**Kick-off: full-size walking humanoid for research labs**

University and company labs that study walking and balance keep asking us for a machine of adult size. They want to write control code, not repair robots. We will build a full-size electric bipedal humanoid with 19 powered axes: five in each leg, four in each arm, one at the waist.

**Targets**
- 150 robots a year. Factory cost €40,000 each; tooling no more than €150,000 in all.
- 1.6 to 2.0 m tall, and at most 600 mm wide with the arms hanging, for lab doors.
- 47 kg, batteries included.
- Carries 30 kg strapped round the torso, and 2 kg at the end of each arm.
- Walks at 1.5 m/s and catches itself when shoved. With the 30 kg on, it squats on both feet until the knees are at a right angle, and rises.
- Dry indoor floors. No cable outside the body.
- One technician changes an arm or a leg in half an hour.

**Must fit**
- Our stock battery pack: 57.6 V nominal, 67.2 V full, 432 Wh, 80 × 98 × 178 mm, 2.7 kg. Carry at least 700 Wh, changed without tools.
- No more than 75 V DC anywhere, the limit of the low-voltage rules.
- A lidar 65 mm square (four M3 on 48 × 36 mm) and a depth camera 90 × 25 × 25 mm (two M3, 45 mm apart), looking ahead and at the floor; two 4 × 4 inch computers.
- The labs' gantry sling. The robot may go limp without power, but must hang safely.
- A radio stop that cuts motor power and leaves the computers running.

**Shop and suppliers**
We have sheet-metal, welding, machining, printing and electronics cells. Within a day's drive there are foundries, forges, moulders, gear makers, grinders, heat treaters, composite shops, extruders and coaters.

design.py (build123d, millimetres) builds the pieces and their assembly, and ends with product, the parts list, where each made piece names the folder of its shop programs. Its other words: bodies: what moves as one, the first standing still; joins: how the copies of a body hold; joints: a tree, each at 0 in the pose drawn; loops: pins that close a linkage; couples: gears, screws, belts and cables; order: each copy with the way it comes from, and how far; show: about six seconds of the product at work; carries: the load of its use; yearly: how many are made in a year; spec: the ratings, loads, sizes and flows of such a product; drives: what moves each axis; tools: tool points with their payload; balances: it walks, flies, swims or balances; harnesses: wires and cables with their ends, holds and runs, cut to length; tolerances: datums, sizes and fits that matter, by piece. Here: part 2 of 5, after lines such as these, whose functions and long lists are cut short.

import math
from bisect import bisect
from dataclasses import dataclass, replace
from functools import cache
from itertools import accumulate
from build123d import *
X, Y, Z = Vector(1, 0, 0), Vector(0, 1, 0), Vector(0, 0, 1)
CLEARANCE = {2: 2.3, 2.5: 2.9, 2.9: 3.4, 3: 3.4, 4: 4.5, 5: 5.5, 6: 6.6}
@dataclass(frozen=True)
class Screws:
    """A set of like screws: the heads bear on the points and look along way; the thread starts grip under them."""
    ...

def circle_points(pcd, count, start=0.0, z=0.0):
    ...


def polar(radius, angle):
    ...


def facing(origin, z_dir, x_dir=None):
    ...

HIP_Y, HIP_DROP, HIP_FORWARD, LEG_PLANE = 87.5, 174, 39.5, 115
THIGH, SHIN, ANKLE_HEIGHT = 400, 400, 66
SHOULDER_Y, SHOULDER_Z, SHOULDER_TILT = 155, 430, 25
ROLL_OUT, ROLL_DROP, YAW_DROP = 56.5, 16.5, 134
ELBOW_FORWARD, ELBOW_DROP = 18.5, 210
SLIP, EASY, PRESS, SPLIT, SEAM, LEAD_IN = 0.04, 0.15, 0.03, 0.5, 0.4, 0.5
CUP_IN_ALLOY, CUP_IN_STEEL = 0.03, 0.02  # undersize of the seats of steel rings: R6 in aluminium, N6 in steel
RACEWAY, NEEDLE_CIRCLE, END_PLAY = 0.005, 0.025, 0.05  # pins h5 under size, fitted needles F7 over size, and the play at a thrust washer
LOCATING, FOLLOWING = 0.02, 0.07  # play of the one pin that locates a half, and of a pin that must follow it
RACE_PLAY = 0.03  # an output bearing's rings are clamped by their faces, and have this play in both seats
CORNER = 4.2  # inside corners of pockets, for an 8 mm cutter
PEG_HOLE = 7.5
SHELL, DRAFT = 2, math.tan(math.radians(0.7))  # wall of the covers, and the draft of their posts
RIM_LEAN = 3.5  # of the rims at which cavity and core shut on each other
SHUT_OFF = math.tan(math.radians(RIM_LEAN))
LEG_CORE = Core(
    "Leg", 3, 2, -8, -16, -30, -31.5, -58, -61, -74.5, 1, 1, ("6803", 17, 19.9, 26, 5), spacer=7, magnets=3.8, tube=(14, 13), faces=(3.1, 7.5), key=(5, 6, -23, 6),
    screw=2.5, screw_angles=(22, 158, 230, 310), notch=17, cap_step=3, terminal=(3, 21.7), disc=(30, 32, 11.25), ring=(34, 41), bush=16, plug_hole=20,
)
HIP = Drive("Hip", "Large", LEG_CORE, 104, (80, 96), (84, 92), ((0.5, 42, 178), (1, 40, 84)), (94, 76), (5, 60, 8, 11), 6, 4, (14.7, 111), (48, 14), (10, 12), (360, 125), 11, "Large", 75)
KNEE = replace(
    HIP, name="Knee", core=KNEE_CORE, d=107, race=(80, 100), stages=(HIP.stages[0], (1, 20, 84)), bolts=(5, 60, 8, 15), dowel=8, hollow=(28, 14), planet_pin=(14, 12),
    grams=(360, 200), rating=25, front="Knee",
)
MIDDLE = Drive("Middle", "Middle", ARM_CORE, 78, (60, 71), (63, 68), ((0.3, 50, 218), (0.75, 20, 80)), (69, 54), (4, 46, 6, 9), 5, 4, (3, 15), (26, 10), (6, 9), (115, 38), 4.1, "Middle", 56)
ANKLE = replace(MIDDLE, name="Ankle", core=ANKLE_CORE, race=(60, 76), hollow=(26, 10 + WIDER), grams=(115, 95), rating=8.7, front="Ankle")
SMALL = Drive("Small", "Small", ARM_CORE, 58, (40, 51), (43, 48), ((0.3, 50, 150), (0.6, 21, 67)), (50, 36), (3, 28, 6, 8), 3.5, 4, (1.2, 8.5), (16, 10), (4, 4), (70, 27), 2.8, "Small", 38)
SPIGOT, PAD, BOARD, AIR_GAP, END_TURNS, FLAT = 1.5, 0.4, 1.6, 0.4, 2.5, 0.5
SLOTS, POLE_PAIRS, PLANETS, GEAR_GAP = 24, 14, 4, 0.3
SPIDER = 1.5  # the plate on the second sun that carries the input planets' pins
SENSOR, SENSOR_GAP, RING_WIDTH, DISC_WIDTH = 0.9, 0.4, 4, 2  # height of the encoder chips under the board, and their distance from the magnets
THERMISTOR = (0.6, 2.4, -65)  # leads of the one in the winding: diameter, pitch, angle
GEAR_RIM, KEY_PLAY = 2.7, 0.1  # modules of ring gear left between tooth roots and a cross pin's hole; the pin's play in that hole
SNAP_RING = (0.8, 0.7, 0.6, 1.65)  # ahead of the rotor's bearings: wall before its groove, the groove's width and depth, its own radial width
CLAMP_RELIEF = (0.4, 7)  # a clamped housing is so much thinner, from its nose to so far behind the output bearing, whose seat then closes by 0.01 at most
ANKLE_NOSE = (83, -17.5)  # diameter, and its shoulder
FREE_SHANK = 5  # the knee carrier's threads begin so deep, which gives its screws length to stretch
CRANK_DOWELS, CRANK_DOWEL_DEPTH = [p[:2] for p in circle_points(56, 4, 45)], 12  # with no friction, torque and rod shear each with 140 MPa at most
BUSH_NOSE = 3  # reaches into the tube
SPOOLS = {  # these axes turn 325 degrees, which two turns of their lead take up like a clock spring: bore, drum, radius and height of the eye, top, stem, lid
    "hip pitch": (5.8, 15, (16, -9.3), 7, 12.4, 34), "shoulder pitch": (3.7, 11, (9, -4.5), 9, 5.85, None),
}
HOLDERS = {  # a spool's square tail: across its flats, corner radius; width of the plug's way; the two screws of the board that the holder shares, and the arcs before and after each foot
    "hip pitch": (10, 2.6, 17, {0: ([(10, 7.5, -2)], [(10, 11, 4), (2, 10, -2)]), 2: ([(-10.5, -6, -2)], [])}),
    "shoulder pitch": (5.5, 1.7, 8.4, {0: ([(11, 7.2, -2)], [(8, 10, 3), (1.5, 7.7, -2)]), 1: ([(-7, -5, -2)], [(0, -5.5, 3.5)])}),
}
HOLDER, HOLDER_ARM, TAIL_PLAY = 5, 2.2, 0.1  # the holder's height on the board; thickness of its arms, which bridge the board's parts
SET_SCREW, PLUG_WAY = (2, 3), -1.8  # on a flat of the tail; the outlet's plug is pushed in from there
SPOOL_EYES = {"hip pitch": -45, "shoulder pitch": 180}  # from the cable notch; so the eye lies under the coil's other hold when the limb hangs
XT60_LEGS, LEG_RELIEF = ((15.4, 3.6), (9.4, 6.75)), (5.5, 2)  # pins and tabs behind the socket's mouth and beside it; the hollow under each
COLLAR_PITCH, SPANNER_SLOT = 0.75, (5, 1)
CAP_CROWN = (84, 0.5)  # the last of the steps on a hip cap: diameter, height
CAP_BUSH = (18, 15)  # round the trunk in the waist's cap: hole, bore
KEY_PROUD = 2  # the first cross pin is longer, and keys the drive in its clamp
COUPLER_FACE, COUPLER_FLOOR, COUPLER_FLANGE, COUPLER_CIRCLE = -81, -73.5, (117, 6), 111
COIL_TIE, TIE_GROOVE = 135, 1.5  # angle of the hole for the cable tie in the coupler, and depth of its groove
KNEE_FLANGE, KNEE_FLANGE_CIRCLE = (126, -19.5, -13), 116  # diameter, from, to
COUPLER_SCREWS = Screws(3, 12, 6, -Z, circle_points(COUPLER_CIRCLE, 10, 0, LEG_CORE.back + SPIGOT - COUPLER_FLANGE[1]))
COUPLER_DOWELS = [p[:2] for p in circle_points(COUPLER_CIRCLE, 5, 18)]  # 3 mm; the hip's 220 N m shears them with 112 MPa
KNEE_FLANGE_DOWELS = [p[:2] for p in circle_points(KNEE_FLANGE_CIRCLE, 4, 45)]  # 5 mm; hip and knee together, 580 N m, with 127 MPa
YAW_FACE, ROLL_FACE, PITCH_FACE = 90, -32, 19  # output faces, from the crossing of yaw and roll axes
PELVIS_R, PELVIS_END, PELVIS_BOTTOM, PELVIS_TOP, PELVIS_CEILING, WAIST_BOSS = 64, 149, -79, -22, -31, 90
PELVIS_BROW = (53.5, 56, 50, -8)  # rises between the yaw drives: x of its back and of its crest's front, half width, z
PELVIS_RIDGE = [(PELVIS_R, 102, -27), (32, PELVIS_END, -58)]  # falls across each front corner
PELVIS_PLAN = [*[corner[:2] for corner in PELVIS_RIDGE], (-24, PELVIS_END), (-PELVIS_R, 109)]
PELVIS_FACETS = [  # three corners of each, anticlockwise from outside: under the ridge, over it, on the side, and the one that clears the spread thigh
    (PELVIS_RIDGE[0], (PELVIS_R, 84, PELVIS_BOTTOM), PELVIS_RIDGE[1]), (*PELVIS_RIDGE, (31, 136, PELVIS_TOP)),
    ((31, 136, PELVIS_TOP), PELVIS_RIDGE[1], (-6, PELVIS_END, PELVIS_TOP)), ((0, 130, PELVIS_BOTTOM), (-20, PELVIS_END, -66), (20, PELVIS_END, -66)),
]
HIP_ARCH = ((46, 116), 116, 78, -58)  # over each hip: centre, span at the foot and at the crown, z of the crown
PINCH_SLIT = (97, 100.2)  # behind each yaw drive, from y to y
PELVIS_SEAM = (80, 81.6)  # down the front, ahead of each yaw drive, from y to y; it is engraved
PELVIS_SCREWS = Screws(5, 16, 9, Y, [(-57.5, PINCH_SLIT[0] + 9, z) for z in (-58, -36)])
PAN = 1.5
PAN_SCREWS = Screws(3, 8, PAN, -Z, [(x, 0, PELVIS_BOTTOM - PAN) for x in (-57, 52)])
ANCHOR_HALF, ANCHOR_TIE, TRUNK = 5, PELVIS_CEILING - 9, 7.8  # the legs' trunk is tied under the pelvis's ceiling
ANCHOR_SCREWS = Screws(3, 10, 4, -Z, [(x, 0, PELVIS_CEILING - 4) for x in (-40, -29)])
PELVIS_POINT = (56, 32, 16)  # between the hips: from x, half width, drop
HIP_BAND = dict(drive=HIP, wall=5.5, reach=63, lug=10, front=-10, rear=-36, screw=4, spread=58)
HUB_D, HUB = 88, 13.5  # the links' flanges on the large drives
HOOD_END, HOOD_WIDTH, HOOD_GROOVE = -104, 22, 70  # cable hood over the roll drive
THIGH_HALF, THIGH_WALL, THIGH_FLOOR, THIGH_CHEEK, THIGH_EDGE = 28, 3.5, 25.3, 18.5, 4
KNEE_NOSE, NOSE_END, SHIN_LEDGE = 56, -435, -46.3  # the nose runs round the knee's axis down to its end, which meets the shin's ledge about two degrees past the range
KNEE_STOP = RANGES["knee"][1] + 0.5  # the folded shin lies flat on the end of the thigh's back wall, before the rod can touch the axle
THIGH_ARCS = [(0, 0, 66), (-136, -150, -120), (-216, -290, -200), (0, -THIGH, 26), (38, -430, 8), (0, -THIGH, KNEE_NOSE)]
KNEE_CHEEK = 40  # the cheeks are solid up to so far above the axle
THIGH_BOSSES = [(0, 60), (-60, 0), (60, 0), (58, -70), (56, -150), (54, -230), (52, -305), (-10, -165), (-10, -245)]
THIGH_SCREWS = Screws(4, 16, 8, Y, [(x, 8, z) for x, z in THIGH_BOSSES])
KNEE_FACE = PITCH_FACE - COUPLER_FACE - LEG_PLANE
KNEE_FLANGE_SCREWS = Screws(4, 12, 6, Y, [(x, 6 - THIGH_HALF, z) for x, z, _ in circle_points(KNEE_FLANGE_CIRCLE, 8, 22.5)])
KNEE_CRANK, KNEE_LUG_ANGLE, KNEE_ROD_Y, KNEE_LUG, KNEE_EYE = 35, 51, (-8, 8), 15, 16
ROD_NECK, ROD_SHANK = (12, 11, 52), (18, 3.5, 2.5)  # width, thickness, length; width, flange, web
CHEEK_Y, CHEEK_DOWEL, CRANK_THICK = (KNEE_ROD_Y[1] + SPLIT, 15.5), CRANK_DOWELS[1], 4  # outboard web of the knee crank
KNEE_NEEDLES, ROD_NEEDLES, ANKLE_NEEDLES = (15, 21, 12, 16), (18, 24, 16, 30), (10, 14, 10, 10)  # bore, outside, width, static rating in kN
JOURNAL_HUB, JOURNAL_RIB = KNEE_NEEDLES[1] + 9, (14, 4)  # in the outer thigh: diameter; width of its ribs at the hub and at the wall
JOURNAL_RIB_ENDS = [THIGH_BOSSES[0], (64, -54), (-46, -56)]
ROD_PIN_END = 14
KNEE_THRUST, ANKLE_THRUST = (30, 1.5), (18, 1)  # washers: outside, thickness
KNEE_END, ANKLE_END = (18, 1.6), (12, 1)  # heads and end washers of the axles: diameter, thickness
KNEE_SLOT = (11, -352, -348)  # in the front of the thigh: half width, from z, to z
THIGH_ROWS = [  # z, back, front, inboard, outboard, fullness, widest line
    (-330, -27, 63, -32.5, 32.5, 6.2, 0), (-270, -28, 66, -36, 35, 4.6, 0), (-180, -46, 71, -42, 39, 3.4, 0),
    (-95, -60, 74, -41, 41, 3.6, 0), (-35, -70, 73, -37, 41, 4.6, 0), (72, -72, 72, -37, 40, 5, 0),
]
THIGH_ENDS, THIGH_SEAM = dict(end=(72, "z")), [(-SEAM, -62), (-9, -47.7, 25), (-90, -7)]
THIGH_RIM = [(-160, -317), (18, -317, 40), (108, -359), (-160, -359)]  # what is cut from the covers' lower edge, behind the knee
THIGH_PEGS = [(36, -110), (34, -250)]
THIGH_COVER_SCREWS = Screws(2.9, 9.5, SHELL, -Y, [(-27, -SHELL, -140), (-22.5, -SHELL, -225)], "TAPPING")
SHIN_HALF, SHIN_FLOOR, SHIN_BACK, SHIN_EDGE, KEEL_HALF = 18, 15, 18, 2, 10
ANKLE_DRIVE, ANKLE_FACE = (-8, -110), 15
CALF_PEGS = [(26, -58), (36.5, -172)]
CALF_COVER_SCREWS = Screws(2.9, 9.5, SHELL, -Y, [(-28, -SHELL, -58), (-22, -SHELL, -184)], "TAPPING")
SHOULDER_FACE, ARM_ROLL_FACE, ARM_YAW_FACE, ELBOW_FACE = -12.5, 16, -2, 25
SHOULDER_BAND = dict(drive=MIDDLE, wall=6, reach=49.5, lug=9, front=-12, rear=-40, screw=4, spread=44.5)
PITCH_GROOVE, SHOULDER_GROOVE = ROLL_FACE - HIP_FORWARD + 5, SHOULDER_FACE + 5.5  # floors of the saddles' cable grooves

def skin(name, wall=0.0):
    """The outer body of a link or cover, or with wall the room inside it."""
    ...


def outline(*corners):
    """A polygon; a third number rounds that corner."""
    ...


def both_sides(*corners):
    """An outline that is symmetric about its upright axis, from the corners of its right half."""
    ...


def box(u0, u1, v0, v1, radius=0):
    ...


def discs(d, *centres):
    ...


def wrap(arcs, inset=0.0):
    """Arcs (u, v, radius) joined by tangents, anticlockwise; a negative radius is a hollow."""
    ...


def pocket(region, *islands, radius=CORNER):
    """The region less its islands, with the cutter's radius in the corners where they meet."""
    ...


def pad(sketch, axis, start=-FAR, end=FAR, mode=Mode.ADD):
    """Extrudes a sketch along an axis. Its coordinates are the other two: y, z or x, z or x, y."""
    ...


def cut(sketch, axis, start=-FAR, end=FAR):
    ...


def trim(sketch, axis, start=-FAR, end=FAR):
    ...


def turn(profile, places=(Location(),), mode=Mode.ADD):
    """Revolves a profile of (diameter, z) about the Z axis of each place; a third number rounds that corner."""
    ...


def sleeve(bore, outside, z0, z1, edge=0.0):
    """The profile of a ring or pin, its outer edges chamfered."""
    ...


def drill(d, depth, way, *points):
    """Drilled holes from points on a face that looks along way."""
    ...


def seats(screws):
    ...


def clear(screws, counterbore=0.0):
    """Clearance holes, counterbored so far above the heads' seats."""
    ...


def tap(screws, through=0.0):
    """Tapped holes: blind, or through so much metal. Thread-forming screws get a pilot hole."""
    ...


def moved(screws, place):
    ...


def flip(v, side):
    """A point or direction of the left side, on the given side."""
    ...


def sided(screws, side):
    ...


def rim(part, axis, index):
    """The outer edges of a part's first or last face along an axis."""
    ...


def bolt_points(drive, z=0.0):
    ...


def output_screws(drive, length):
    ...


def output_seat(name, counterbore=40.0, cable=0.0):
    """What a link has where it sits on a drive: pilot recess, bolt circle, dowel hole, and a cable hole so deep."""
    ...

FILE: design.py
OUTPUTS = {  # in the frame of the link that it turns: drive, face, axis, away from the dowel, screw length
    "waist": (HIP, (0, 0, 0), -Z, X, 40),
    "hip yaw": (HIP, (0, 0, YAW_FACE), -Z, -X, 14),
    "hip roll": (HIP, (ROLL_FACE - HIP_FORWARD, 0, 0), X, -Y, 14),
    "hip pitch": (HIP, (0, PITCH_FACE - LEG_PLANE, 0), Y, X, 12),
    "coupler": (HIP, (0, 0, COUPLER_FACE), Z, X, 12),
    "knee": (KNEE, (0, KNEE_FACE, 0), Y, X, 16),
    "ankle": (ANKLE, (0, ANKLE_FACE, 0), Y, X, 10),
    "shoulder pitch": (MIDDLE, (0, SHOULDER_FACE, 0), Y, Z, 12),
    "shoulder roll": (MIDDLE, (ARM_ROLL_FACE, 0, 0), X, -Z, 12),
    "shoulder yaw": (SMALL, (0, 0, ARM_YAW_FACE), -Z, X, 20),
    "elbow": (SMALL, (0, ELBOW_FACE, 0), Y, -X, 10),
}


def cap_screws(drive):
    core = drive.core
    seat = core.end + core.cap_step
    return Screws(core.screw, 16, core.back + SPIGOT - seat, -Z, circle_points((drive.d + drive.stator[0]) / 2, drive.cap_screws, 45, seat))


def board_d(drive):
    return drive.stator[0] - 1.5


def board_screws(drive):
    points = [(*polar(board_d(drive) / 2 - 3.5, a), drive.core.back - PAD - BOARD) for a in drive.core.screw_angles]
    return Screws(drive.core.screw, 5, PAD + BOARD, -Z, points)


def terminal_radius(drive):
    return sum(drive.stator) / 4 - 1.5


def phase_points(drive):
    """The stator's three terminals, which pass the housing's back into the board."""
    pitch = drive.core.terminal[1]
    return [(x, math.sqrt(terminal_radius(drive) ** 2 - x ** 2)) for x in (-pitch, 0, pitch)]


def thermistor_points(drive):
    (_, pitch, angle), r = THERMISTOR, terminal_radius(drive)
    return [polar(r, angle + s * math.degrees(pitch / 2 / r)) for s in (-1, 1)]


def encoder_room(core):
    return core.ring[1] + 5


def magnet_face(core):
    """The plane in which both encoder magnets face their sensors."""
    return core.back - PAD + SENSOR + SENSOR_GAP


def retainer_d(drive):
    return drive.race[1] + 2


def housing_profile(drive):
    core, d, seat, stator, thread = drive.core, drive.d, drive.race[1] + RACE_PLAY, drive.stator[0], retainer_d(drive)
    front, shoulder, ledge = -core.nose, core.back + SPIGOT, core.floor + END_TURNS
    outside, seats_behind = [(d - 1, shoulder), (d, shoulder + LEAD_IN)], [(seat, core.plate_bottom)]
    if drive is KNEE:
        (rear, thick), (flange, low, high), nose = COUPLER_FLANGE, KNEE_FLANGE, d
        outside = [(rear - 1, shoulder), (rear, shoulder + LEAD_IN), (rear, shoulder + thick), (d, shoulder + thick), (d, low), (flange, low), (flange, high - LEAD_IN), (flange - 1, high), (d, high)]
    elif drive is ANKLE:
        nose, step = ANKLE_NOSE
        outside += [(d, step), (nose, step)]
    else:
        nose, step = d - CLAMP_RELIEF[0], core.race_bottom - CLAMP_RELIEF[1]
        outside += [(d, step - LEAD_IN), (nose, step)]
    if drive in (KNEE, ANKLE):
        gears = drive.gear_seat + RACE_PLAY
        seats_behind = [(seat, core.race_bottom), (gears + 0.6, core.race_bottom), (gears, core.race_bottom - 0.3), (gears, core.plate_bottom)]
    return [
        (encoder_room(core), core.back), (stator - 0.8, core.back), (stator - EASY, core.back + 0.4), (stator - EASY, shoulder), *outside,
        (nose, front - LEAD_IN), (nose - 1, front), (thread + 0.6, front), (thread, front - 0.3), (thread, core.race_top), (seat, core.race_top - 1),
        *seats_behind, (stator, core.plate_bottom), (stator, ledge), (stator - 2, ledge), (stator - 2, core.floor), (encoder_room(core), core.floor),
    ]


def socket_legs(drive):
    """Where the legs of the outgoing power socket come through the board; the inlet's lie over the encoders' room."""
    plug, (mouth, _), _ = drive_sockets(drive)["J2"]
    return [(mouth - behind, s * aside) for behind, aside in XT60_LEGS for s in (1, -1)] if plug == "XT60" else []


def housing(drive):
    """A cup that is filled from the front: stator, bearing plate, ring gear, output bearing, retainer."""
    core = drive.core
    with BuildPart() as part:
        turn(housing_profile(drive))
        turn(sleeve(0, core.key[0], 0, 20), cross_pins(drive), Mode.SUBTRACT)
        cut(discs(core.terminal[0] + 1.6, *phase_points(drive)), "z", core.back, core.floor)
        cut(discs(THERMISTOR[0] + 1, *thermistor_points(drive)), "z", core.back, core.floor)
        for leg in socket_legs(drive):
            cut(discs(LEG_RELIEF[0], leg), "z", core.back, core.back + LEG_RELIEF[1])
        tap(board_screws(drive), core.floor - core.back)
        if drive is KNEE:
            cut(discs(3, *COUPLER_DOWELS), "z", core.back, core.back + SPIGOT + COUPLER_FLANGE[1])
            cut(discs(5, *KNEE_FLANGE_DOWELS), "z", *KNEE_FLANGE[1:])
            tap(COUPLER_SCREWS, COUPLER_FLANGE[1])
            tap(moved(KNEE_FLANGE_SCREWS, facing((0, KNEE_FACE, 0), Y, X).inverse()), KNEE_FLANGE[2] - KNEE_FLANGE[1])
        else:
            tap(cap_screws(drive))
    return part.part


def cap_profile(drive):
    core, d, bore = drive.core, drive.d - 0.4, drive.stator[0]
    mouth, step, floor = core.back + SPIGOT, core.end + core.cap_step, core.end + core.cap_floor
    crown = [(0, core.end - CAP_CROWN[1]), (CAP_CROWN[0] - 1, core.end - CAP_CROWN[1]), (CAP_CROWN[0], core.end)] if drive is HIP else [(0, core.end)]
    return [
        *crown, (bore - 3, core.end), (bore - 1, core.end + 1), (bore - 1, step), (d - 1, step), (d, step + LEAD_IN), (d, mouth - 0.3), (d - 0.6, mouth),
        (bore, mouth), (bore, floor + 2 * core.cap_step - 2), (bore - 2 * core.screw - 2, floor), (0, floor),
    ]


def notch_box(drive):
    """The cable notch in the cap's rim: from x, and down to z. The small cap's runs over its corner."""
    core = drive.core
    return (drive.d / 2 - 14, core.end) if drive is SMALL else (drive.stator[0] / 2 - 9, core.end + core.cap_floor)


def cap(drive):
    core = drive.core
    inner, bottom = notch_box(drive)
    with BuildPart() as part:
        turn(cap_profile(drive))
        cut(box(inner, drive.d, -core.notch / 2, core.notch / 2, CORNER), "z", bottom, 0)
        clear(cap_screws(drive))
    return part.part


def make_waist_cap():
    """Both legs' cables come down through its middle."""
    with BuildPart() as part:
        add(cap(HIP))
        cut(discs(CAP_BUSH[0]), "z")
    return part.part


def cap_bush():
    """Open at one side, so that it goes round the fitted trunk."""
    (hole, bore), outside, inside = CAP_BUSH, LEG_CORE.end - CAP_CROWN[1], LEG_CORE.end + LEG_CORE.cap_floor + 1
    with BuildPart() as part:
        turn([(bore + 1, inside), (hole - SLIP, inside), (hole - SLIP, outside), (hole + 3, outside), (hole + 3, outside - 1), (bore + 2, outside - 1), (bore, outside)])
        cut(box(0, hole, -SPLIT, SPLIT), "z")
    return part.part


def coupler_profile():
    (flange, thick), bore, mouth, face = COUPLER_FLANGE, KNEE.stator[0], LEG_CORE.back + SPIGOT, COUPLER_FACE - LEG_CORE.pilot
    pilot, d, hole = HIP.pilot_d, HIP.d, HIP.hollow[0]
    return [
        (hole, COUPLER_FACE), (pilot, COUPLER_FACE), (pilot, face + LEAD_IN), (pilot + 1, face), (d - 2, face), (d, face + 1),
        *sleeve(d, flange, mouth - thick, mouth, LEAD_IN)[:-1], (bore, mouth), (bore, COUPLER_FLOOR), (hole + 3, COUPLER_FLOOR), (hole, COUPLER_FLOOR - 1.5),
    ]


def make_knee_coupler():
    """The knee drive's cap, which carries the leg on the hip pitch output."""
    with BuildPart() as part:
        turn(coupler_profile())
        output_seat("coupler", 6)
        clear(COUPLER_SCREWS)
        cut(discs(3, *COUPLER_DOWELS), "z")
        eye, inside = (polar(HIP.hollow[0] / 2 + out, COIL_TIE) for out in (5, -5))
        cut(discs(4, eye), "z")
        cut(wrap([(*eye, 2.6), (*inside, 2.6)]), "z", COUPLER_FACE, COUPLER_FACE + TIE_GROOVE)
    return part.part


def retainer_profile(drive):
    core, d, bore = drive.core, retainer_d(drive), drive.seal[1]
    nose, front = core.race_top + 1.5 * core.pitch, -core.nose
    return [(bore, core.race_top), (d - 2, core.race_top), (d, nose), (d, front - 0.5), (d - 1, front), (bore + 0.6, front), (bore, front - 0.3)]


def ring_nut(profile):
    """Two slots in its face take the spanner."""
    (width, depth), top = SPANNER_SLOT, max(z for _, z in profile)
    with BuildPart() as part:
        turn(profile)
        cut(box(-99, 99, -width / 2, width / 2), "z", top - depth, top)
    return part.part


def retainer(drive):
    """Clamps the output bearing's outer ring, the ring gear and the bearing plate."""
    return ring_nut(retainer_profile(drive))


def collar_ends(core):
    return core.race_top, -core.pilot - GEAR_GAP


def collar_profile(drive):
    (low, high), d = collar_ends(drive.core), drive.nut
    return [*sleeve(d + 0.6, drive.seal[0], low, high, 0.3), (d, high - 0.3), (d, low + 0.3)]


def collar(drive):
    """A lock nut on the carrier, clear of the link: it clamps the bearing's inner ring whatever its width, and the seal runs on it."""
    return ring_nut(collar_profile(drive))


def bearing_levels(core):
    """The undersides of the rotor's rear and front bearing, and the top of the front one."""
    top, width = core.gear_bottom - sum(SNAP_RING[:2]), core.bearing[4]
    return top - 2 * width - core.spacer, top - width, top


def snap_groove(core):
    """Diameter, from z, to z."""
    wall, _, depth, _ = SNAP_RING
    return core.bearing[3] + 2 * depth, bearing_levels(core)[2], core.gear_bottom - wall


def bearing_plate_profile(drive):
    """The bearings, of clearance C3, lie between a lip and a snap ring; their seat stays tight to 115 C, the smaller one to 138 C."""
    core, d = drive.core, drive.gear_seat - 0.01
    (_, _, ring, outside, _), (groove, low, high) = core.bearing, snap_groove(core)
    top, lip, seat = core.gear_bottom, bearing_levels(core)[0], outside - CUP_IN_ALLOY
    return [
        (ring + 3.5, lip - 1), (outside + 3, lip - 1), (outside + 4, lip - 0.5), (outside + 4, core.plate_bottom - 1.5), (outside + 7, core.plate_bottom),
        (d, core.plate_bottom), (d, top - 0.3), (d - 0.6, top), (seat + 0.4, top), (seat, top - 0.2),
        (seat, high), (groove, high), (groove, low), (seat, low), (seat, lip), (ring + 3.5, lip),
    ]


def snap_ring(core):
    d, low, high = snap_groove(core)
    with BuildPart() as part:
        turn(sleeve(d - 2 * SNAP_RING[3], d, low, high - END_PLAY))
        cut(box(0, d, -2.5, 2.5), "z")
    return part.part


def spacer_profile():
    (_, _, ring, outside, width), (rear, front, _) = LEG_CORE.bearing, bearing_levels(LEG_CORE)
    return sleeve(ring + 3.5, outside - 0.1, rear + width, front, 0.2)


def make_bearing_spacer():
    return turned(spacer_profile())


def stage_levels(core):
    """Where the teeth of the input and the output stage begin and end."""
    first = core.gear_bottom + GEAR_GAP
    second = first + core.faces[0] + GEAR_GAP + SPIDER
    return (first, first + core.faces[0]), (second, second + core.faces[1])


def shaft_levels(core):
    """Front end, the two sides of the collar between bearings and rotor, and rear end."""
    shoulder = bearing_levels(core)[0]
    return stage_levels(core)[0][1], shoulder, shoulder - 1.5, core.floor + 0.5


def shaft_profile(core):
    (front, shoulder, hub, web), d, bore = shaft_levels(core), core.bearing[1], core.tube[0] + 0.5
    return [
        (bore, web), (d - 0.6, web), (d + 0.01, web + 0.3), (d + 0.01, hub), (d + 2.5, hub), (d + 2.5, shoulder),
        (d + 0.01, shoulder), (d + 0.01, front - 0.3), (d - 0.6, front), (bore, front),
    ]


def shaft_flats(core):
    """The sets of four flats that drive the sun and key the rotor: distance from the axis, from z, to z."""
    (front, _, hub, web), flat = shaft_levels(core), core.bearing[1] / 2 - FLAT
    return [(flat, bearing_levels(core)[2], front), (flat, web, hub)]


def rotor_shaft(core):
    with BuildPart() as part:
        turn(shaft_profile(core))
        for x, low, high in shaft_flats(core):
            cut(discs(40) - box(-x, x, -x, x), "z", low, high)
    return part.part


def turned(profile):
    with BuildPart() as part:
        turn(profile)
    return part.part


def tube_profile(core):
    """The cable tube turns with the output and brings its angle back to the board."""
    return sleeve(core.tube[1], core.tube[0], magnet_face(core), core.race_bottom + 1)


def keyed_bore(d, flat, low, high):
    """A bore with four flats."""
    with BuildSketch() as bore:
        Circle(d / 2)
        Rectangle(2 * flat, 2 * flat, mode=Mode.INTERSECT)
    cut(bore.sketch, "z", low, high)


def stator(drive):
    core, (outside, bore) = drive.core, drive.stator
    low, high = core.floor + END_TURNS, core.plate_bottom - END_TURNS
    with BuildPart() as part:
        turn(sleeve(bore + 1, outside - 3, low - 2, high + 2))
        with PolarLocations((outside + bore) / 4, SLOTS):
            with Locations((0, 0, high + 1)):
                Box(outside - bore, 1.5, 2, mode=Mode.SUBTRACT)
        turn(sleeve(bore, outside - SLIP, low, high))
        for d, points in ((core.terminal[0], phase_points(drive)), (THERMISTOR[0], thermistor_points(drive))):
            pad(discs(d, *points), "z", core.back - PAD - BOARD - 0.8, low)
    return part.part


def rotor(drive):
    core, d = drive.core, drive.stator[1] - 2 * AIR_GAP
    (flat, rear, end), web = shaft_flats(core)[1], core.floor + 1.5
    top, hub, yoke = core.plate_bottom - END_TURNS, core.bearing[1] + 6, d - 2 * core.magnets
    with BuildPart() as part:
        turn([(0, rear), (hub, rear), (hub, web), (d, web), (d, top), (yoke, top), (yoke, web + 2), (hub, web + 2), (hub, end), (0, end)])
        turn(sleeve(core.ring[0] - 1, core.ring[1] + SLIP, web, magnet_face(core) + RING_WIDTH), mode=Mode.SUBTRACT)
        if (window := (yoke - core.ring[1]) / 2 - 1) > 0:
            cut(discs(window, *[p[:2] for p in circle_points((yoke + core.ring[1]) / 2, 10)]), "z")
        keyed_bore(core.bearing[1] - 0.02, flat, rear, end)
    return part.part


def ring_gear(drive):
    """Bonded all round, at 1.8 MPa under the knee's peak; the compound also fills the play of the cross pins, which back it up."""
    core, d, relief = drive.core, drive.gear_seat - 0.02, drive.gear_seat - 3.5
    ((_, first), (_, second)), ((_, plate), (_, top)) = drive.pitch_circles, stage_levels(core)
    low = plate + GEAR_GAP
    with BuildPart() as part:
        turn([*sleeve(first, d, core.gear_bottom, core.race_bottom, 0.3)[:-1], (relief, core.race_bottom), (relief, top), (second, top), (second, low), (first, low)])
        turn(sleeve(0, core.key[0] + KEY_PLAY, 0, 20), cross_pins(drive), Mode.SUBTRACT)
    return part.part


def pin_angles(core):
    return [180 + 360 * k / core.key[3] for k in range(core.key[3])]


def cross_pins(drive):
    """The pins that key the ring gear, each from its inner end outward."""
    module, _, teeth = drive.stages[1]
    start = module * (teeth / 2 + 1.25 + GEAR_RIM)
    return [facing((*polar(start, angle), drive.core.key[2]), (*polar(1, angle), 0)) for angle in pin_angles(drive.core)]


def planet_centres(drive, stage):
    return [p[:2] for p in circle_points(sum(drive.pitch_circles[stage]) / 2, PLANETS, 0 if drive.size == "Large" else 15)]


def carrier(drive):
    """The aluminium output flange, into which the steel pins of the output planets are pressed."""
    core, d, pilot = drive.core, drive.race[0] - RACE_PLAY, drive.pilot_d - SLIP
    (hollow, deep), (pin, seated), (thread, circle, _, depth) = drive.hollow, drive.planet_pin, drive.bolts
    back, nose, bore, bolts = core.race_bottom - 1, collar_ends(core)[1], core.tube[0] + SLIP, [p[:2] for p in bolt_points(drive)]
    shoulder, spigot = core.race_top - GEAR_GAP, [(pilot, nose), (pilot, -0.4)] if core.pilot else []
    with BuildPart() as part:
        turn([
            (bore, back), (d + 4, back), (d + 4, core.race_bottom), (d, core.race_bottom), (d, shoulder), (drive.nut, shoulder), (drive.nut, nose),
            *spigot, (pilot - 0.8, 0), (hollow, 0), (hollow, -deep), (bore, -deep),
        ])
        cut(discs(pin, *planet_centres(drive, 1)), "z", back, back + seated)
        cut(discs(thread, *bolts), "z", -depth, 0)
        if drive is KNEE:
            cut(discs(CLEARANCE[thread], *bolts), "z", -FREE_SHANK, 0)
            cut(discs(drive.dowel, *CRANK_DOWELS), "z", -CRANK_DOWEL_DEPTH, 0)
        else:
            pad(discs(drive.dowel - SLIP, (-circle / 2, 0)), "z", 0, 3)
    return part.part

def planets(drive):
    core, (pin, seated), back = drive.core, drive.planet_pin, drive.core.race_bottom - 1
    ((low, plate), (second, _)), (first, output) = stage_levels(core), [(ring - sun_d) / 2 for sun_d, ring in drive.pitch_circles]
    sun_d, inputs, outputs = drive.pitch_circles[1][0], planet_centres(drive, 0), planet_centres(drive, 1)
    with BuildPart() as part:
        pad(discs(first - 0.4, *inputs), "z", low, plate)
        cut(discs(first / 4.5, *[(x + u, y + v) for x, y in inputs for u, v, _ in circle_points(0.55 * first, 6)]), "z")
        pad(wrap([(*centre, first / 8) for centre in inputs]), "z", plate + GEAR_GAP, second)
        pad(discs(first / 5, *inputs), "z", plate, second)
        pad(discs(sun_d, (0, 0)), "z", second, back - GEAR_GAP)
        pad(discs(output - 0.4, *outputs), "z", second, back)
        pad(discs(pin, *outputs), "z", back, back + seated)
        cut(discs(pin / 2, *outputs), "z", second, 0)
        cut(discs(max(core.tube[0] + 0.5, sun_d - 10)), "z", plate + GEAR_GAP, 0)
    return part.part


def sun(drive):
    core, d = drive.core, drive.pitch_circles[0][0]
    (flat, low, high), teeth = shaft_flats(core)[0], stage_levels(core)[0][0]
    with BuildPart() as part:
        turn([(0, low), (core.bearing[2] - 0.4, low), (core.bearing[2] - 0.4, teeth), (d, teeth), (d, high), (0, high)])
        keyed_bore(core.bearing[1] - 0.02, flat, low, high)
    return part.part


def race(drive, outer):
    (bore, outside), mean = drive.race, sum(drive.race) / 2
    return turned(sleeve(*((mean + 0.1, outside) if outer else (bore, mean - 0.1)), drive.core.race_bottom, drive.core.race_top))


def ball_race(core, outer):
    _, bore, ring, outside, width = core.bearing
    return turned(sleeve(*((ring + 0.3, outside) if outer else (bore, ring)), 0, width))


def output_seal(drive):
    """Drawn free: the lip is tight on the collar, and the rim in the retainer."""
    (shaft, seat), low, high = drive.seal, drive.core.race_top + 0.5, -drive.core.nose - 1
    lip, rim_d = shaft - 0.16 * (seat - shaft), seat + 0.3
    return turned([(lip, low), (shaft + 1.4, low), (shaft + 2.4, high - 1), (seat - 1.6, high - 1), (seat - 1.6, low), (rim_d, low), (rim_d, high), (shaft + 1, high)])


def rotor_magnet(core):
    """Has the motor's pole pairs, so that its sensor reads the electrical angle; so fine a field fades before the other sensor."""
    return turned(sleeve(*core.ring, magnet_face(core), magnet_face(core) + RING_WIDTH))


def board_holes(drive):
    """Centre, screw, phase and thermistor holes as (diameter, centres), seen from the parts' side."""
    return [
        (drive.core.bush, [(0, 0)]),
        (drive.core.screw + 0.2, [(x, -y) for x, y, _ in board_screws(drive).points]),
        (drive.core.terminal[0] + 0.2, [(x, -y) for x, y in phase_points(drive)]),
        (THERMISTOR[0] + 0.2, [(x, -y) for x, y in thermistor_points(drive)]),
    ]


def drive_sockets(drive):
    """Plug, mouth and the way it faces, on the board: J1 in from the notch, J2 out to the cable tube, J3 the fused outlet to smaller drives.

    The large board's J1 and J2 carry power alone, and J4 and J5 the bus beside them.
    """
    return {
        "Large": {
            "J1": ("XT60", (28, 0), (1, 0)), "J2": ("XT60", (-26, 0), (1, 0)), "J3": ("Micro-Fit 2x2", (0, 26), (0, -1)),
            "J4": ("JST GH 2", (30, 12.5), (1, 0)), "J5": ("JST GH 2", (-30.5, -12), (1, 0)),
        },
        "Middle": {"J1": ("Micro-Fit 2x2", (24, 0), (1, 0)), "J2": ("Micro-Fit 2x2", (-16.5, 0), (1, 0)), "J3": ("JST XH 4", (0, 20), (0, -1))},
        "Small": {"J1": ("JST XH 4", (18.2, 0), (1, 0)), "J2": ("JST XH 4", (-12.2, 0), (1, 0))},
    }[drive.size]


def drive_board(drive):
    with BuildPart() as part:
        pad(discs(board_d(drive)), "z", 0, BOARD)
        for d, centres in board_holes(drive):
            cut(discs(d, *centres), "z")
    return part.part


def thermal_pad(drive):
    with BuildPart() as part:
        turn(sleeve(encoder_room(drive.core), board_d(drive), 0, PAD))
        for d, centres in board_holes(drive)[1:]:
            cut(discs(d + 1, *centres), "z")
        for leg in socket_legs(drive):
            cut(discs(LEG_RELIEF[0] - 0.5, leg), "z")
    return part.part


def output_magnet(core):
    """Two tracks, one a pole pair short of the other, give the output's absolute angle."""
    return turned(sleeve(core.tube[0] + SLIP, core.disc[0], magnet_face(core), magnet_face(core) + DISC_WIDTH))


def bush_profile(core, bore, nose, end):
    """A flared bush in the board's middle hole, with a nose of that diameter up to z = end."""
    hole, front, top = core.bush, magnet_face(core) - SENSOR_GAP, core.back - PAD - BOARD
    tip = [(bore, end), (nose, end), (nose, front)] if nose < core.tube[1] else [(bore, front)]
    return [*tip, (hole - SLIP, front), (hole - SLIP, top), (hole + 2, top), (hole + 2, top - 0.8), (hole - 1, top - 0.8), (bore, front - 1)]


def cable_bush(core, bore):
    """Stands still in the board and holds the lead in the middle of the turning tube: the wires miss its edge, and no twist reaches the plug."""
    return turned(bush_profile(core, bore, bore + 2, magnet_face(core) - SENSOR_GAP + BUSH_NOSE))


def tail_square(name, play=0.0):
    across, corner, *_ = HOLDERS[name]
    half = (across - play) / 2
    return box(-half, half, -half, half, corner)


def holder_levels(core):
    """The hub's face in the board's hole, the board's surface, and the holder's back."""
    surface = core.back - PAD - BOARD
    return core.back + GEAR_GAP, surface, surface - HOLDER


def cable_spool(name):
    """Stands still inside the turning tube and carrier, keyed in its holder by a square tail. The lead comes up its stem, leaves the drum by a window, and is gripped in the eye.

    A lid keeps the coil on the drum where the link is open.
    """
    drive, (bore, drum, (r, z), top, stem, lid) = OUTPUTS[name][0], SPOOLS[name]
    seat, surface, back = holder_levels(drive.core)
    head = [(drum, top - 1), (lid, top - 1), (lid, top)] if lid else [(drum, top)]
    under, eye = SPLIT - drive.hollow[1], bore / 2 + 1
    floor, flange = under + 1.2, 2 * (r + eye) + 1
    with BuildPart() as tail:
        pad(tail_square(name, TAIL_PLAY) - discs(bore), "z", back + SPLIT, seat)
        cut(box(-stem, -bore / 4, -stem, stem), "z", back, surface)  # the lead turns off to its plug
    with BuildPart() as part:
        turn([
            (bore, seat), (stem, seat), (stem, under), (flange, under), (flange, floor), (drum, floor), *head, (drum - 2.4, top),
            (drum - 2.4, floor + 1), (stem - 2, under + SPLIT), (bore, under - 4),
        ])
        add(Rot(0, 0, -SPOOL_EYES[name]) * tail.part)
        cut(box(-bore / 3, drum, -drum, drum), "z", floor, z + eye)
        pad(outline((r - eye, under), (r + eye, under), (r + eye, z + eye, eye - 0.2), (r - eye, z + eye, eye - 0.2)) - discs(bore, (r, z)), "y", -2, 2)
    return part.part


def holder_screws(name):
    drive = OUTPUTS[name][0]
    screws = board_screws(drive)
    return replace(screws, length=screws.length + HOLDER, grip=screws.grip + HOLDER, points=[(*screws.points[k][:2], holder_levels(drive.core)[2]) for k in HOLDERS[name][3]])


def set_screw_place(name):
    """Its point bears on the tail's flat."""
    d, length = SET_SCREW
    return facing((0, (HOLDERS[name][0] - TAIL_PLAY) / 2 + length, holder_levels(OUTPUTS[name][0].core)[2] + d), Y)


def spool_holder(name):
    """Screwed through the board into the housing, which so takes the coil's moment; its hub stands free in the board's hole."""
    core, (across, _, way, arms), screws = OUTPUTS[name][0].core, HOLDERS[name], holder_screws(name)
    (face, surface, back), (d, length), feet = holder_levels(core), SET_SCREW, [p[:2] for p in screws.points]
    hub, foot = across / 2 + length, screws.d + 0.2
    arcs = [arc for (before, after), centre in zip(arms.values(), feet) for arc in ((0, 0, hub), *before, (*centre, foot), *after)]
    with BuildPart() as part:
        pad(wrap(arcs), "z", back, back + HOLDER_ARM)
        pad(discs(2 * hub), "z", back, back + 2 * d)
        pad(discs(core.bush - SEAM), "z", back, face)
        pad(discs(2 * foot, *feet), "z", back, surface)
        cut(tail_square(name), "z")
        cut(outline((-30, -way / 2), (PLUG_WAY, -way / 2, 1.6), (PLUG_WAY, 30), (-30, 30)), "z", back, surface)
        turn(sleeve(0, d, -length - 1, 1), [set_screw_place(name)], Mode.SUBTRACT)
        clear(screws)
    return part.part


def make_leg_spool_holder():
    return spool_holder("hip pitch")


def make_arm_spool_holder():
    return spool_holder("shoulder pitch")


def make_leg_cable_spool():
    return cable_spool("hip pitch")


def make_arm_cable_spool():
    return cable_spool("shoulder pitch")


# ================================================================ split clamps, in the frame of the drive that they hold
def band_screws(drive, lug, front, rear, screw, spread, **_):
    return Screws(screw, 16, lug - 2, -X, [(2.5 - lug, y, z) for y in (-spread, spread) for z in (front - 6.5, rear + 6.5)])


def band(drive, wall, reach, lug, front, rear, **more):
    r = drive.d / 2 + wall
    with BuildPart() as part:
        pad(wrap([(0, 0, r), (-lug - 6, -r - 4.5, -5.5), (3 - lug, 3 - reach, 2.5), (20, 5 - reach, 5), (20, reach - 5, 5), (3 - lug, reach - 3, 2.5), (-lug - 6, r + 4.5, -5.5)]), "z", rear, front)
        chamfer(rim(part, Axis.Z, 0) + rim(part, Axis.Z, -1), 1.5)
        cut(box(-SPLIT, 99, -99, 99), "z")
        cut(discs(drive.d), "z")
        cut(discs(drive.core.key[0] + 0.2, (0, drive.core.key[2])), "x")
        clear(band_screws(drive, lug, front, rear, **more), 40)
    return part.part


def make_hip_band():
    return band(**HIP_BAND)


def make_shoulder_band():
    return band(**SHOULDER_BAND)


HOUSINGS = {  # in the frame of the link that holds it: output face, axis, toward the cable notch
    "waist": ((0, 0, 0), -Z, -X),
    "hip yaw": ((0, HIP_Y, YAW_FACE - HIP_DROP), -Z, -Y),
    "hip roll": ((ROLL_FACE, 0, 0), X, Z),
    "hip pitch": ((0, PITCH_FACE, 0), Y, -X),
    "knee": ((0, KNEE_FACE, 0), Y, X),
    "ankle": ((ANKLE_DRIVE[0], ANKLE_FACE, ANKLE_DRIVE[1]), Y, Z),
    "shoulder pitch": (Vector(0, SHOULDER_Y, SHOULDER_Z) + Vector(0, *polar(SHOULDER_FACE, SHOULDER_TILT)), Vector(0, *polar(1, SHOULDER_TILT)), Vector(0, *polar(1, SHOULDER_TILT - 90))),
    "shoulder roll": ((ARM_ROLL_FACE, ROLL_OUT, -ROLL_DROP), X, -Y),
    "shoulder yaw": ((0, 0, ARM_YAW_FACE - YAW_DROP), -Z, X),
    "elbow": ((ELBOW_FORWARD, ELBOW_FACE, -ELBOW_DROP), Y, Z),
}


def clamp_screws(name, sizes):
    return moved(band_screws(**sizes), facing(*HOUSINGS[name]))


# ================================================================ pelvis and hips
def facet(corners, side):
    """Cuts off what lies outside the plane through three corners of the left side."""
    a, b, c = (flip(corner, side) for corner in corners)
    split(bisect_by=Plane(a, z_dir=(b - a).cross(c - a) * side), keep=Keep.BOTTOM)


def make_pelvis():
    """Each yaw drive goes in from below until its key pin ends in the keyway, and is pinched from behind."""
    (front, half, drop), (back, crest, brow, top), (centre, span, crown, rise) = PELVIS_POINT, PELVIS_BROW, HIP_ARCH
    key, key_z = LEG_CORE.key[0] / 2 + 0.1, YAW_FACE - HIP_DROP - LEG_CORE.key[2]
    with BuildPart() as part:
        pad(outline(*PELVIS_PLAN, *[(x, -y) for x, y in reversed(PELVIS_PLAN)]), "z", PELVIS_BOTTOM, PELVIS_TOP)
        pad(both_sides((100, PELVIS_TOP - 2), (100, PELVIS_TOP), (HIP_Y, PELVIS_TOP, 30), (brow, top)), "x", back, PELVIS_R)
        pad(both_sides((5, PELVIS_BOTTOM - drop), (half, PELVIS_BOTTOM, 20), (brow, PELVIS_BOTTOM), (brow, PELVIS_BOTTOM + 2)), "x", front, PELVIS_R)
        cut(outline(PELVIS_RIDGE[0][::2], (PELVIS_R, top), (crest, top)), "y")
        for side in (1, -1):
            for corners in PELVIS_FACETS:
                facet(corners, side)
            turn([(0, PELVIS_BOTTOM), (span, PELVIS_BOTTOM), (crown, rise, 40), (0, rise)], [Pos(flip(centre, side))], Mode.SUBTRACT)
            cut(discs(HIP.d, (0, side * HIP_Y)), "z")
            cut(wrap([(0, side * HIP_Y, key), (0, side * (HIP_Y + HIP.d / 2 + KEY_PROUD), key)]), "z", PELVIS_BOTTOM, key_z + key)
            cut(box(-99, 0, side * PINCH_SLIT[0], side * PINCH_SLIT[1]), "z")
            cut(box(PELVIS_R - SPLIT, 99, side * PELVIS_SEAM[0], side * PELVIS_SEAM[1]), "z")
            clear(sided(PELVIS_SCREWS, side), 40)
            tap(sided(PELVIS_SCREWS, side))
        pad(discs(WAIST_BOSS) - discs(HIP.d, (0, HIP_Y), (0, -HIP_Y)), "z", PELVIS_TOP, LEG_CORE.pilot)
        hollow = pocket(box(-60, front - 3, -52, 52, 7.2), discs(HIP.d + 6, (0, HIP_Y), (0, -HIP_Y)), discs(12, *[p[:2] for p in PAN_SCREWS.points]), radius=7.2)
        cut(hollow, "z", PELVIS_BOTTOM, PELVIS_CEILING)
        output_seat("waist", 0)
        cut(discs(HIP.hollow[0]), "z")
        cut(box(-6.5, 6.5, -HIP_Y, HIP_Y), "z", PELVIS_TOP - 2, LEG_CORE.pilot)  # cable ways to the yaw drives
        tap(ANCHOR_SCREWS)
        tap(PAN_SCREWS)
    return part.part


def make_pelvis_pan():
    with BuildPart() as part:
        pad(pocket(box(-62, PELVIS_POINT[0] - SPLIT, -60, 60, 3), discs(HIP.d + 2, (0, HIP_Y), (0, -HIP_Y)), radius=3), "z", PELVIS_BOTTOM - PAN, PELVIS_BOTTOM)
        clear(PAN_SCREWS)
    return part.part


def make_trunk_anchor():
    """Reaches under the waist's axis. The trunk is tied to its tongue, so that no twist reaches the branches."""
    top, foot, face, end = PELVIS_CEILING, PELVIS_CEILING - ANCHOR_SCREWS.grip, -TRUNK / 2, ANCHOR_TIE - 4.5
    heel = ANCHOR_SCREWS.points[0][0] - ANCHOR_HALF
    with BuildPart() as part:
        pad(outline((heel, top), (heel, foot), (face - 4, foot, 1.5), (face - 4, end + 2), (face - 6, end + 2), (face - 6, end), (face, end, 2), (face, top, 3)), "y", -ANCHOR_HALF, ANCHOR_HALF)
        clear(ANCHOR_SCREWS)
    return part.part


def make_yaw_bracket():
    """Hangs from the yaw output and holds the roll drive behind the hip."""
    top, r, reach = YAW_FACE + LEG_CORE.pilot, HUB_D / 2, HIP_BAND["reach"]
    front, rear = ROLL_FACE + HIP_BAND["front"], ROLL_FACE + HIP_BAND["rear"]
    with BuildPart() as part:
        pad(discs(HUB_D), "z", top - HUB, top)
        pad(box(front, 0, -r, r), "z", top - HUB, top)
        pad(both_sides((reach, SPLIT), (reach, 20, 30), (r, 62, 30), (r, top)), "x", rear, front)
        pad(outline((rear, 40), (rear, top), (HOOD_END, HOOD_GROOVE + 4, 6), (HOOD_END, 40)), "y", -HOOD_WIDTH / 2, HOOD_WIDTH / 2)
        cut(discs(HIP.d), "x")
        cut(box(HOOD_END - 10, front + 10, -6, 6), "z", 0, HOOD_GROOVE)
        output_seat("hip yaw", 7, HUB)
        tap(clamp_screws("hip roll", HIP_BAND))
    return part.part


def make_pitch_saddle():
    """Sits on the roll output and holds the pitch drive; turned over, it serves the right leg."""
    back, r, reach = ROLL_FACE - HIP_FORWARD - LEG_CORE.pilot, HUB_D / 2, HIP_BAND["reach"]
    inner, outer = PITCH_FACE + HIP_BAND["rear"] - 1, PITCH_FACE + HIP_BAND["front"]
    with BuildPart() as part:
        pad(outline((back, -r - 1), (-22, -reach, 20), (-SPLIT, -reach), (-SPLIT, reach), (-22, reach, 20), (back, r + 1)), "y", -r - 1, r + 1)
        for y0, y1 in ((outer, 99), (-99, inner)):
            cut(pocket(box(y0, y1, -99, 99), discs(HUB_D), radius=8.5), "x")
            cut(box(y0, y1, -99, 99), "x", back + HUB, 0)
        cut(discs(HIP.d), "y")
        output_seat("hip roll", 60)
        cut(discs(LEG_CORE.plug_hole, (outer - 2 - LEG_CORE.plug_hole / 2, 0)), "x")
        cut(box(-60, 0, -5.5, 5.5), "x", PITCH_GROOVE, 0)  # cable groove
        tap(clamp_screws("hip pitch", HIP_BAND))
    return part.part


# ================================================================ thigh
def end_seat(end, centre, face):
    """The counterbore for an axle's head or end washer, in the face at that y."""
    d, thickness = end
    cut(discs(d + 0.5, centre), "y", face - math.copysign(thickness, face), face)


def journal_ribs():
    """The hub of the crank's journal, and the three ribs that keep it square under the rod's force."""
    root, tip = JOURNAL_RIB
    return [discs(JOURNAL_HUB), *[wrap([(0, 0, root / 2), (*end, tip / 2)]) for end in JOURNAL_RIB_ENDS]]


def thigh_half(side):
    """Half of the left thigh: -1 inboard, which carries the knee drive; 1 outboard, which the knee pin locates and the crank's journal clocks."""
    with BuildPart() as part:
        pad(wrap(THIGH_ARCS), "y", 0, side * THIGH_HALF)
        chamfer(rim(part, Axis.Y, -1 if side > 0 else 0), THIGH_EDGE)
        room, lands = wrap(THIGH_ARCS, THIGH_WALL), discs(11, *THIGH_BOSSES)
        cut(pocket(room, lands), "y", 0, side * THIGH_CHEEK)
        floor, ribs = (THIGH_FLOOR, journal_ribs()) if side > 0 else (KNEE_FLANGE_SCREWS.points[0][1], [])
        cut(pocket(room, lands, box(-99, 99, -499, KNEE_CHEEK - THIGH), *ribs), "y", 0, floor)
        cut(outline((-60, -375), (20, -375), (20, -422), (41, -422), (41, NOSE_END), (80, NOSE_END), (80, -460), (-60, -460)), "y", 0, side * THIGH_CHEEK)
        cut(Pos(0, -THIGH) * Rot(0, 0, -KNEE_STOP) * box(-SHIN_BACK, 0, -60, 0), "y", 0, side * THIGH_CHEEK)  # this face and the nose's end stop the knee
        cut(box(40, 99, *KNEE_SLOT[1:]), "y", 0, side * KNEE_SLOT[0])
        if side < 0:
            cut(pocket(room, lands, box(-99, 99, -499, KNEE_CHEEK - THIGH), box(-99, 99, -84, 99)), "y", 0, -THIGH_FLOOR)
            cut(discs(KNEE.d + 2 * SLIP), "y")
            clear(KNEE_FLANGE_SCREWS)
            cut(discs(5, *KNEE_FLANGE_DOWELS), "y")
            tap(THIGH_SCREWS)
        else:
            pad(discs(JOURNAL_HUB), "y", THIGH_HALF - KNEE_NEEDLES[2], THIGH_FLOOR)
            cut(discs(KNEE_NEEDLES[1] - CUP_IN_ALLOY), "y")
            clear(THIGH_SCREWS, 30)
        cut(discs(KNEE_NEEDLES[0], (0, -THIGH)), "y")
        cut(discs(KNEE_THRUST[0] + 0.5, (0, -THIGH)), "y", 0, side * (SHIN_HALF + END_PLAY + KNEE_THRUST[1]))
        end_seat(KNEE_END, (0, -THIGH), side * THIGH_HALF)
        cut(discs(PEG_HOLE, *THIGH_PEGS), "y")
    return part.part


def knee_rod_arcs():
    neck, shank, length = ROD_NECK[0] / 2, ROD_SHANK[0] / 2, ROD_NECK[2]
    quarter = [(-neck - 9, -20.5, -9), (-neck - 30, 6 - length, -30), (30 - shank, -14 - length, 30)]
    half = [(0, 0, KNEE_EYE), *quarter, *[(x, -THIGH - z, r) for x, z, r in reversed(quarter)]]
    return half + [(-x, -THIGH - z, r) for x, z, r in half]


def make_knee_crank():
    top = KNEE_ROD_Y[0] - SPLIT
    with BuildPart() as part:
        pad(wrap([(0, 0, 43), (KNEE_CRANK, 0, 14)]), "y", KNEE_FACE, KNEE_FACE + CRANK_THICK)
        pad(discs(27, (KNEE_CRANK, 0)), "y", KNEE_FACE, top)
        output_seat("knee", 10, 10)
        cut(discs(ROD_PIN_END, (KNEE_CRANK, 0)), "y")
        cut(discs(KNEE.dowel + LOCATING, *CRANK_DOWELS), "y")
    return part.part


def knee_screws(length, *which):
    """Some of the knee output's screws: five low heads pass under the rod, and three long ones also hold the cheek."""
    screws = output_screws(KNEE, length)
    return replace(screws, way=Y, points=[(x, KNEE_FACE + y, z) for x, z, y in (screws.points[k] for k in which)])


CRANK_SCREWS, CHEEK_SCREWS = replace(knee_screws(16, 0, 4, 5, 6, 7), kind="DIN7984"), knee_screws(40, 1, 2, 3)


def crank_cheek(unground=0.0):
    """Bridges the rod's eye; its journal runs in the outer thigh, so that the rod's force lies between two bearings."""
    posts = [(x, z, 6.5) for x, _, z in CHEEK_SCREWS.points]
    with BuildPart() as part:
        pad(wrap([(KNEE_CRANK, 0, 13), *posts, (0, 0, 15)]), "y", *CHEEK_Y)
        pad(wrap(posts), "y", KNEE_FACE + CRANK_THICK, CHEEK_Y[0])
        pad(discs(KNEE_NEEDLES[0] - RACEWAY + unground), "y", CHEEK_Y[1], THIGH_HALF)
        chamfer(rim(part, Axis.Y, -1), LEAD_IN + unground / 2)
        cut(discs(ROD_PIN_END, (KNEE_CRANK, 0)), "y")
        drill(KNEE.dowel + LOCATING, 9.5, -Y, (CHEEK_DOWEL[0], KNEE_FACE + CRANK_THICK, CHEEK_DOWEL[1]))
        clear(CHEEK_SCREWS, 10)
    return part.part


def make_knee_rod():
    """An H section, which buckles at 31 kN even with both ends free to tilt; its necks pass the knee's axle."""
    (width, flange, web), (_, neck, length) = ROD_SHANK, ROD_NECK
    with BuildPart() as part:
        pad(wrap(knee_rod_arcs()), "y", *KNEE_ROD_Y)
        trim(box(FLAT - KNEE_EYE, KNEE_EYE - FLAT, -499, 99), "y")
        for s in (1, -1):
            for eye, end in ((0, -length), (-THIGH, length - THIGH)):
                cut(box(-20, 20, eye, end) - discs(2 * KNEE_EYE + 1, (0, eye)), "y", s * neck / 2, s * 20)
            cut(box(flange - width / 2, width / 2 - flange, length + 16 - THIGH, -length - 16, 5.2), "y", s * web / 2, s * 20)
        cut(discs(ROD_NEEDLES[1] - CUP_IN_STEEL, (0, 0), (0, -THIGH)), "y")
    return part.part


def draft_cone(d, z0, z1):
    """The profile of a post or core pin that is d across at z0 and widens toward z1."""
    return [(0, z0), (d, z0), (d + 2 * DRAFT * abs(z1 - z0), z1), (0, z1)]


def bosses(screws):
    """Takes from a cover's room the bosses into which the screws form their thread."""
    top, deep = -screws.grip, -screws.grip - 22
    turn([(0, deep), (2.4 - 44 * DRAFT, deep), (2.4, top), *draft_cone(5.8, top, -90)[1:]], seats(screws), Mode.SUBTRACT)


def wells(screws):
    """Takes from a cover's room the hollow posts on whose floors the screws' heads bear."""
    turn(draft_cone(9, -screws.grip, 90), seats(screws), Mode.SUBTRACT)


def well_pins(screws):
    hole = CLEARANCE[screws.d]
    turn([(0, -screws.grip), (hole, -screws.grip), (hole, 0), *draft_cone(6.2, 0, 90)[1:]], seats(screws))


@dataclass
class Cover:
    """A shell: what lies between skin and room on one side of the parting, less the openings. In the apron, beyond a rim, the mould's halves shut on the skin."""
    skin: Solid
    room: Part
    side: Part
    openings: Part = None
    apron: Part = None

    def piece(self):
        with BuildPart() as part:
            add(self.skin)
            add(self.room, mode=Mode.SUBTRACT)
            add(self.side, mode=Mode.INTERSECT)
            if self.openings:
                add(self.openings, mode=Mode.SUBTRACT)
        return part.part


@cache
def limb_room(name):
    """Both halves of a leg cover are screwed together behind the link, and pegged into its sides."""
    screws, pegs, half = {"thigh": (THIGH_COVER_SCREWS, THIGH_PEGS, THIGH_HALF), "calf": (CALF_COVER_SCREWS, CALF_PEGS, SHIN_HALF)}[name.removeprefix("inner ")]
    with BuildPart() as room:
        add(skin(name, SHELL))
        bosses(screws)
        wells(screws)
        peg = [(4.6, -2.5), (PEG_HOLE - 0.5, -2.5), (PEG_HOLE - 0.3, 0), *draft_cone(PEG_HOLE + 1, 0, 30)[1:3], (4.6 - 65 * DRAFT, 30)]
        turn(peg, [facing((x, s * half, z), Y * s) for x, z in pegs for s in (1, -1)], Mode.SUBTRACT)
    return room.part


def limb_cover(name, side, screws, region):
    with BuildPart() as half:
        pad(outline(*region), "x", -150, 150)
        turn([(0, 0), (12, 0), (14, 1), (0, 1)], [facing((x, 0, z), Y * side) for x, _, z in screws.points])
    with BuildPart() as pins:
        well_pins(screws)
    return Cover(skin(name), limb_room(name), half.part, pins.part if side < 0 else None)


def lower_rim(rows, side):
    z = rows[0][0] + 2.5
    return [(side * 90, z - 90 * SHUT_OFF), (side * SEAM, z)]


def stepped(upper, lower, lift=0.0):
    """One body above the thigh's seam and another below it."""
    seam = [(20, THIGH_SEAM[0][1] - 30), *THIGH_SEAM[1:]]
    with BuildPart() as hood:
        add(upper)
        trim(outline(*[(y, z + lift, *r) for y, z, *r in seam], (-90, 99), (20, 99)), "x")
    with BuildPart() as part:
        add(lower)
        trim(box(-99, 99, -499, -10), "x")
        add(hood.part)
    return part.part

def thigh_cover(side):
    """The seam runs up the middle and turns inboard under the hip drum. From there it is a moulded step, and the halves close tight over the top."""
    (_, turning), tight = THIGH_SEAM[0], side * END_PLAY
    cover = limb_cover("thigh", side, THIGH_COVER_SCREWS, [*lower_rim(THIGH_ROWS, side), (side * SEAM, turning), (tight, turning + 4), (tight, 150), (side * 90, 150)])
    with BuildPart() as half:
        add(cover.side)
        extrude(Plane.XZ * outline(*THIGH_RIM), 90, dir=Y * side, taper=RIM_LEAN, mode=Mode.SUBTRACT)
    cover.side = half.part
    if side < 0:
        cover.skin, cover.room = stepped(cover.skin, skin("inner thigh")), stepped(cover.room, limb_room("inner thigh"), 1.5 * SHELL)
        with BuildPart() as openings:
            add(cover.openings)
            turn([(0, 20), (KNEE_FLANGE[0], 20), (KNEE_FLANGE[0] + 2 * 70 * SHUT_OFF, 90), (0, 90)], [facing((0, 0, 0), -Y)])
        cover.openings = openings.part
    return cover
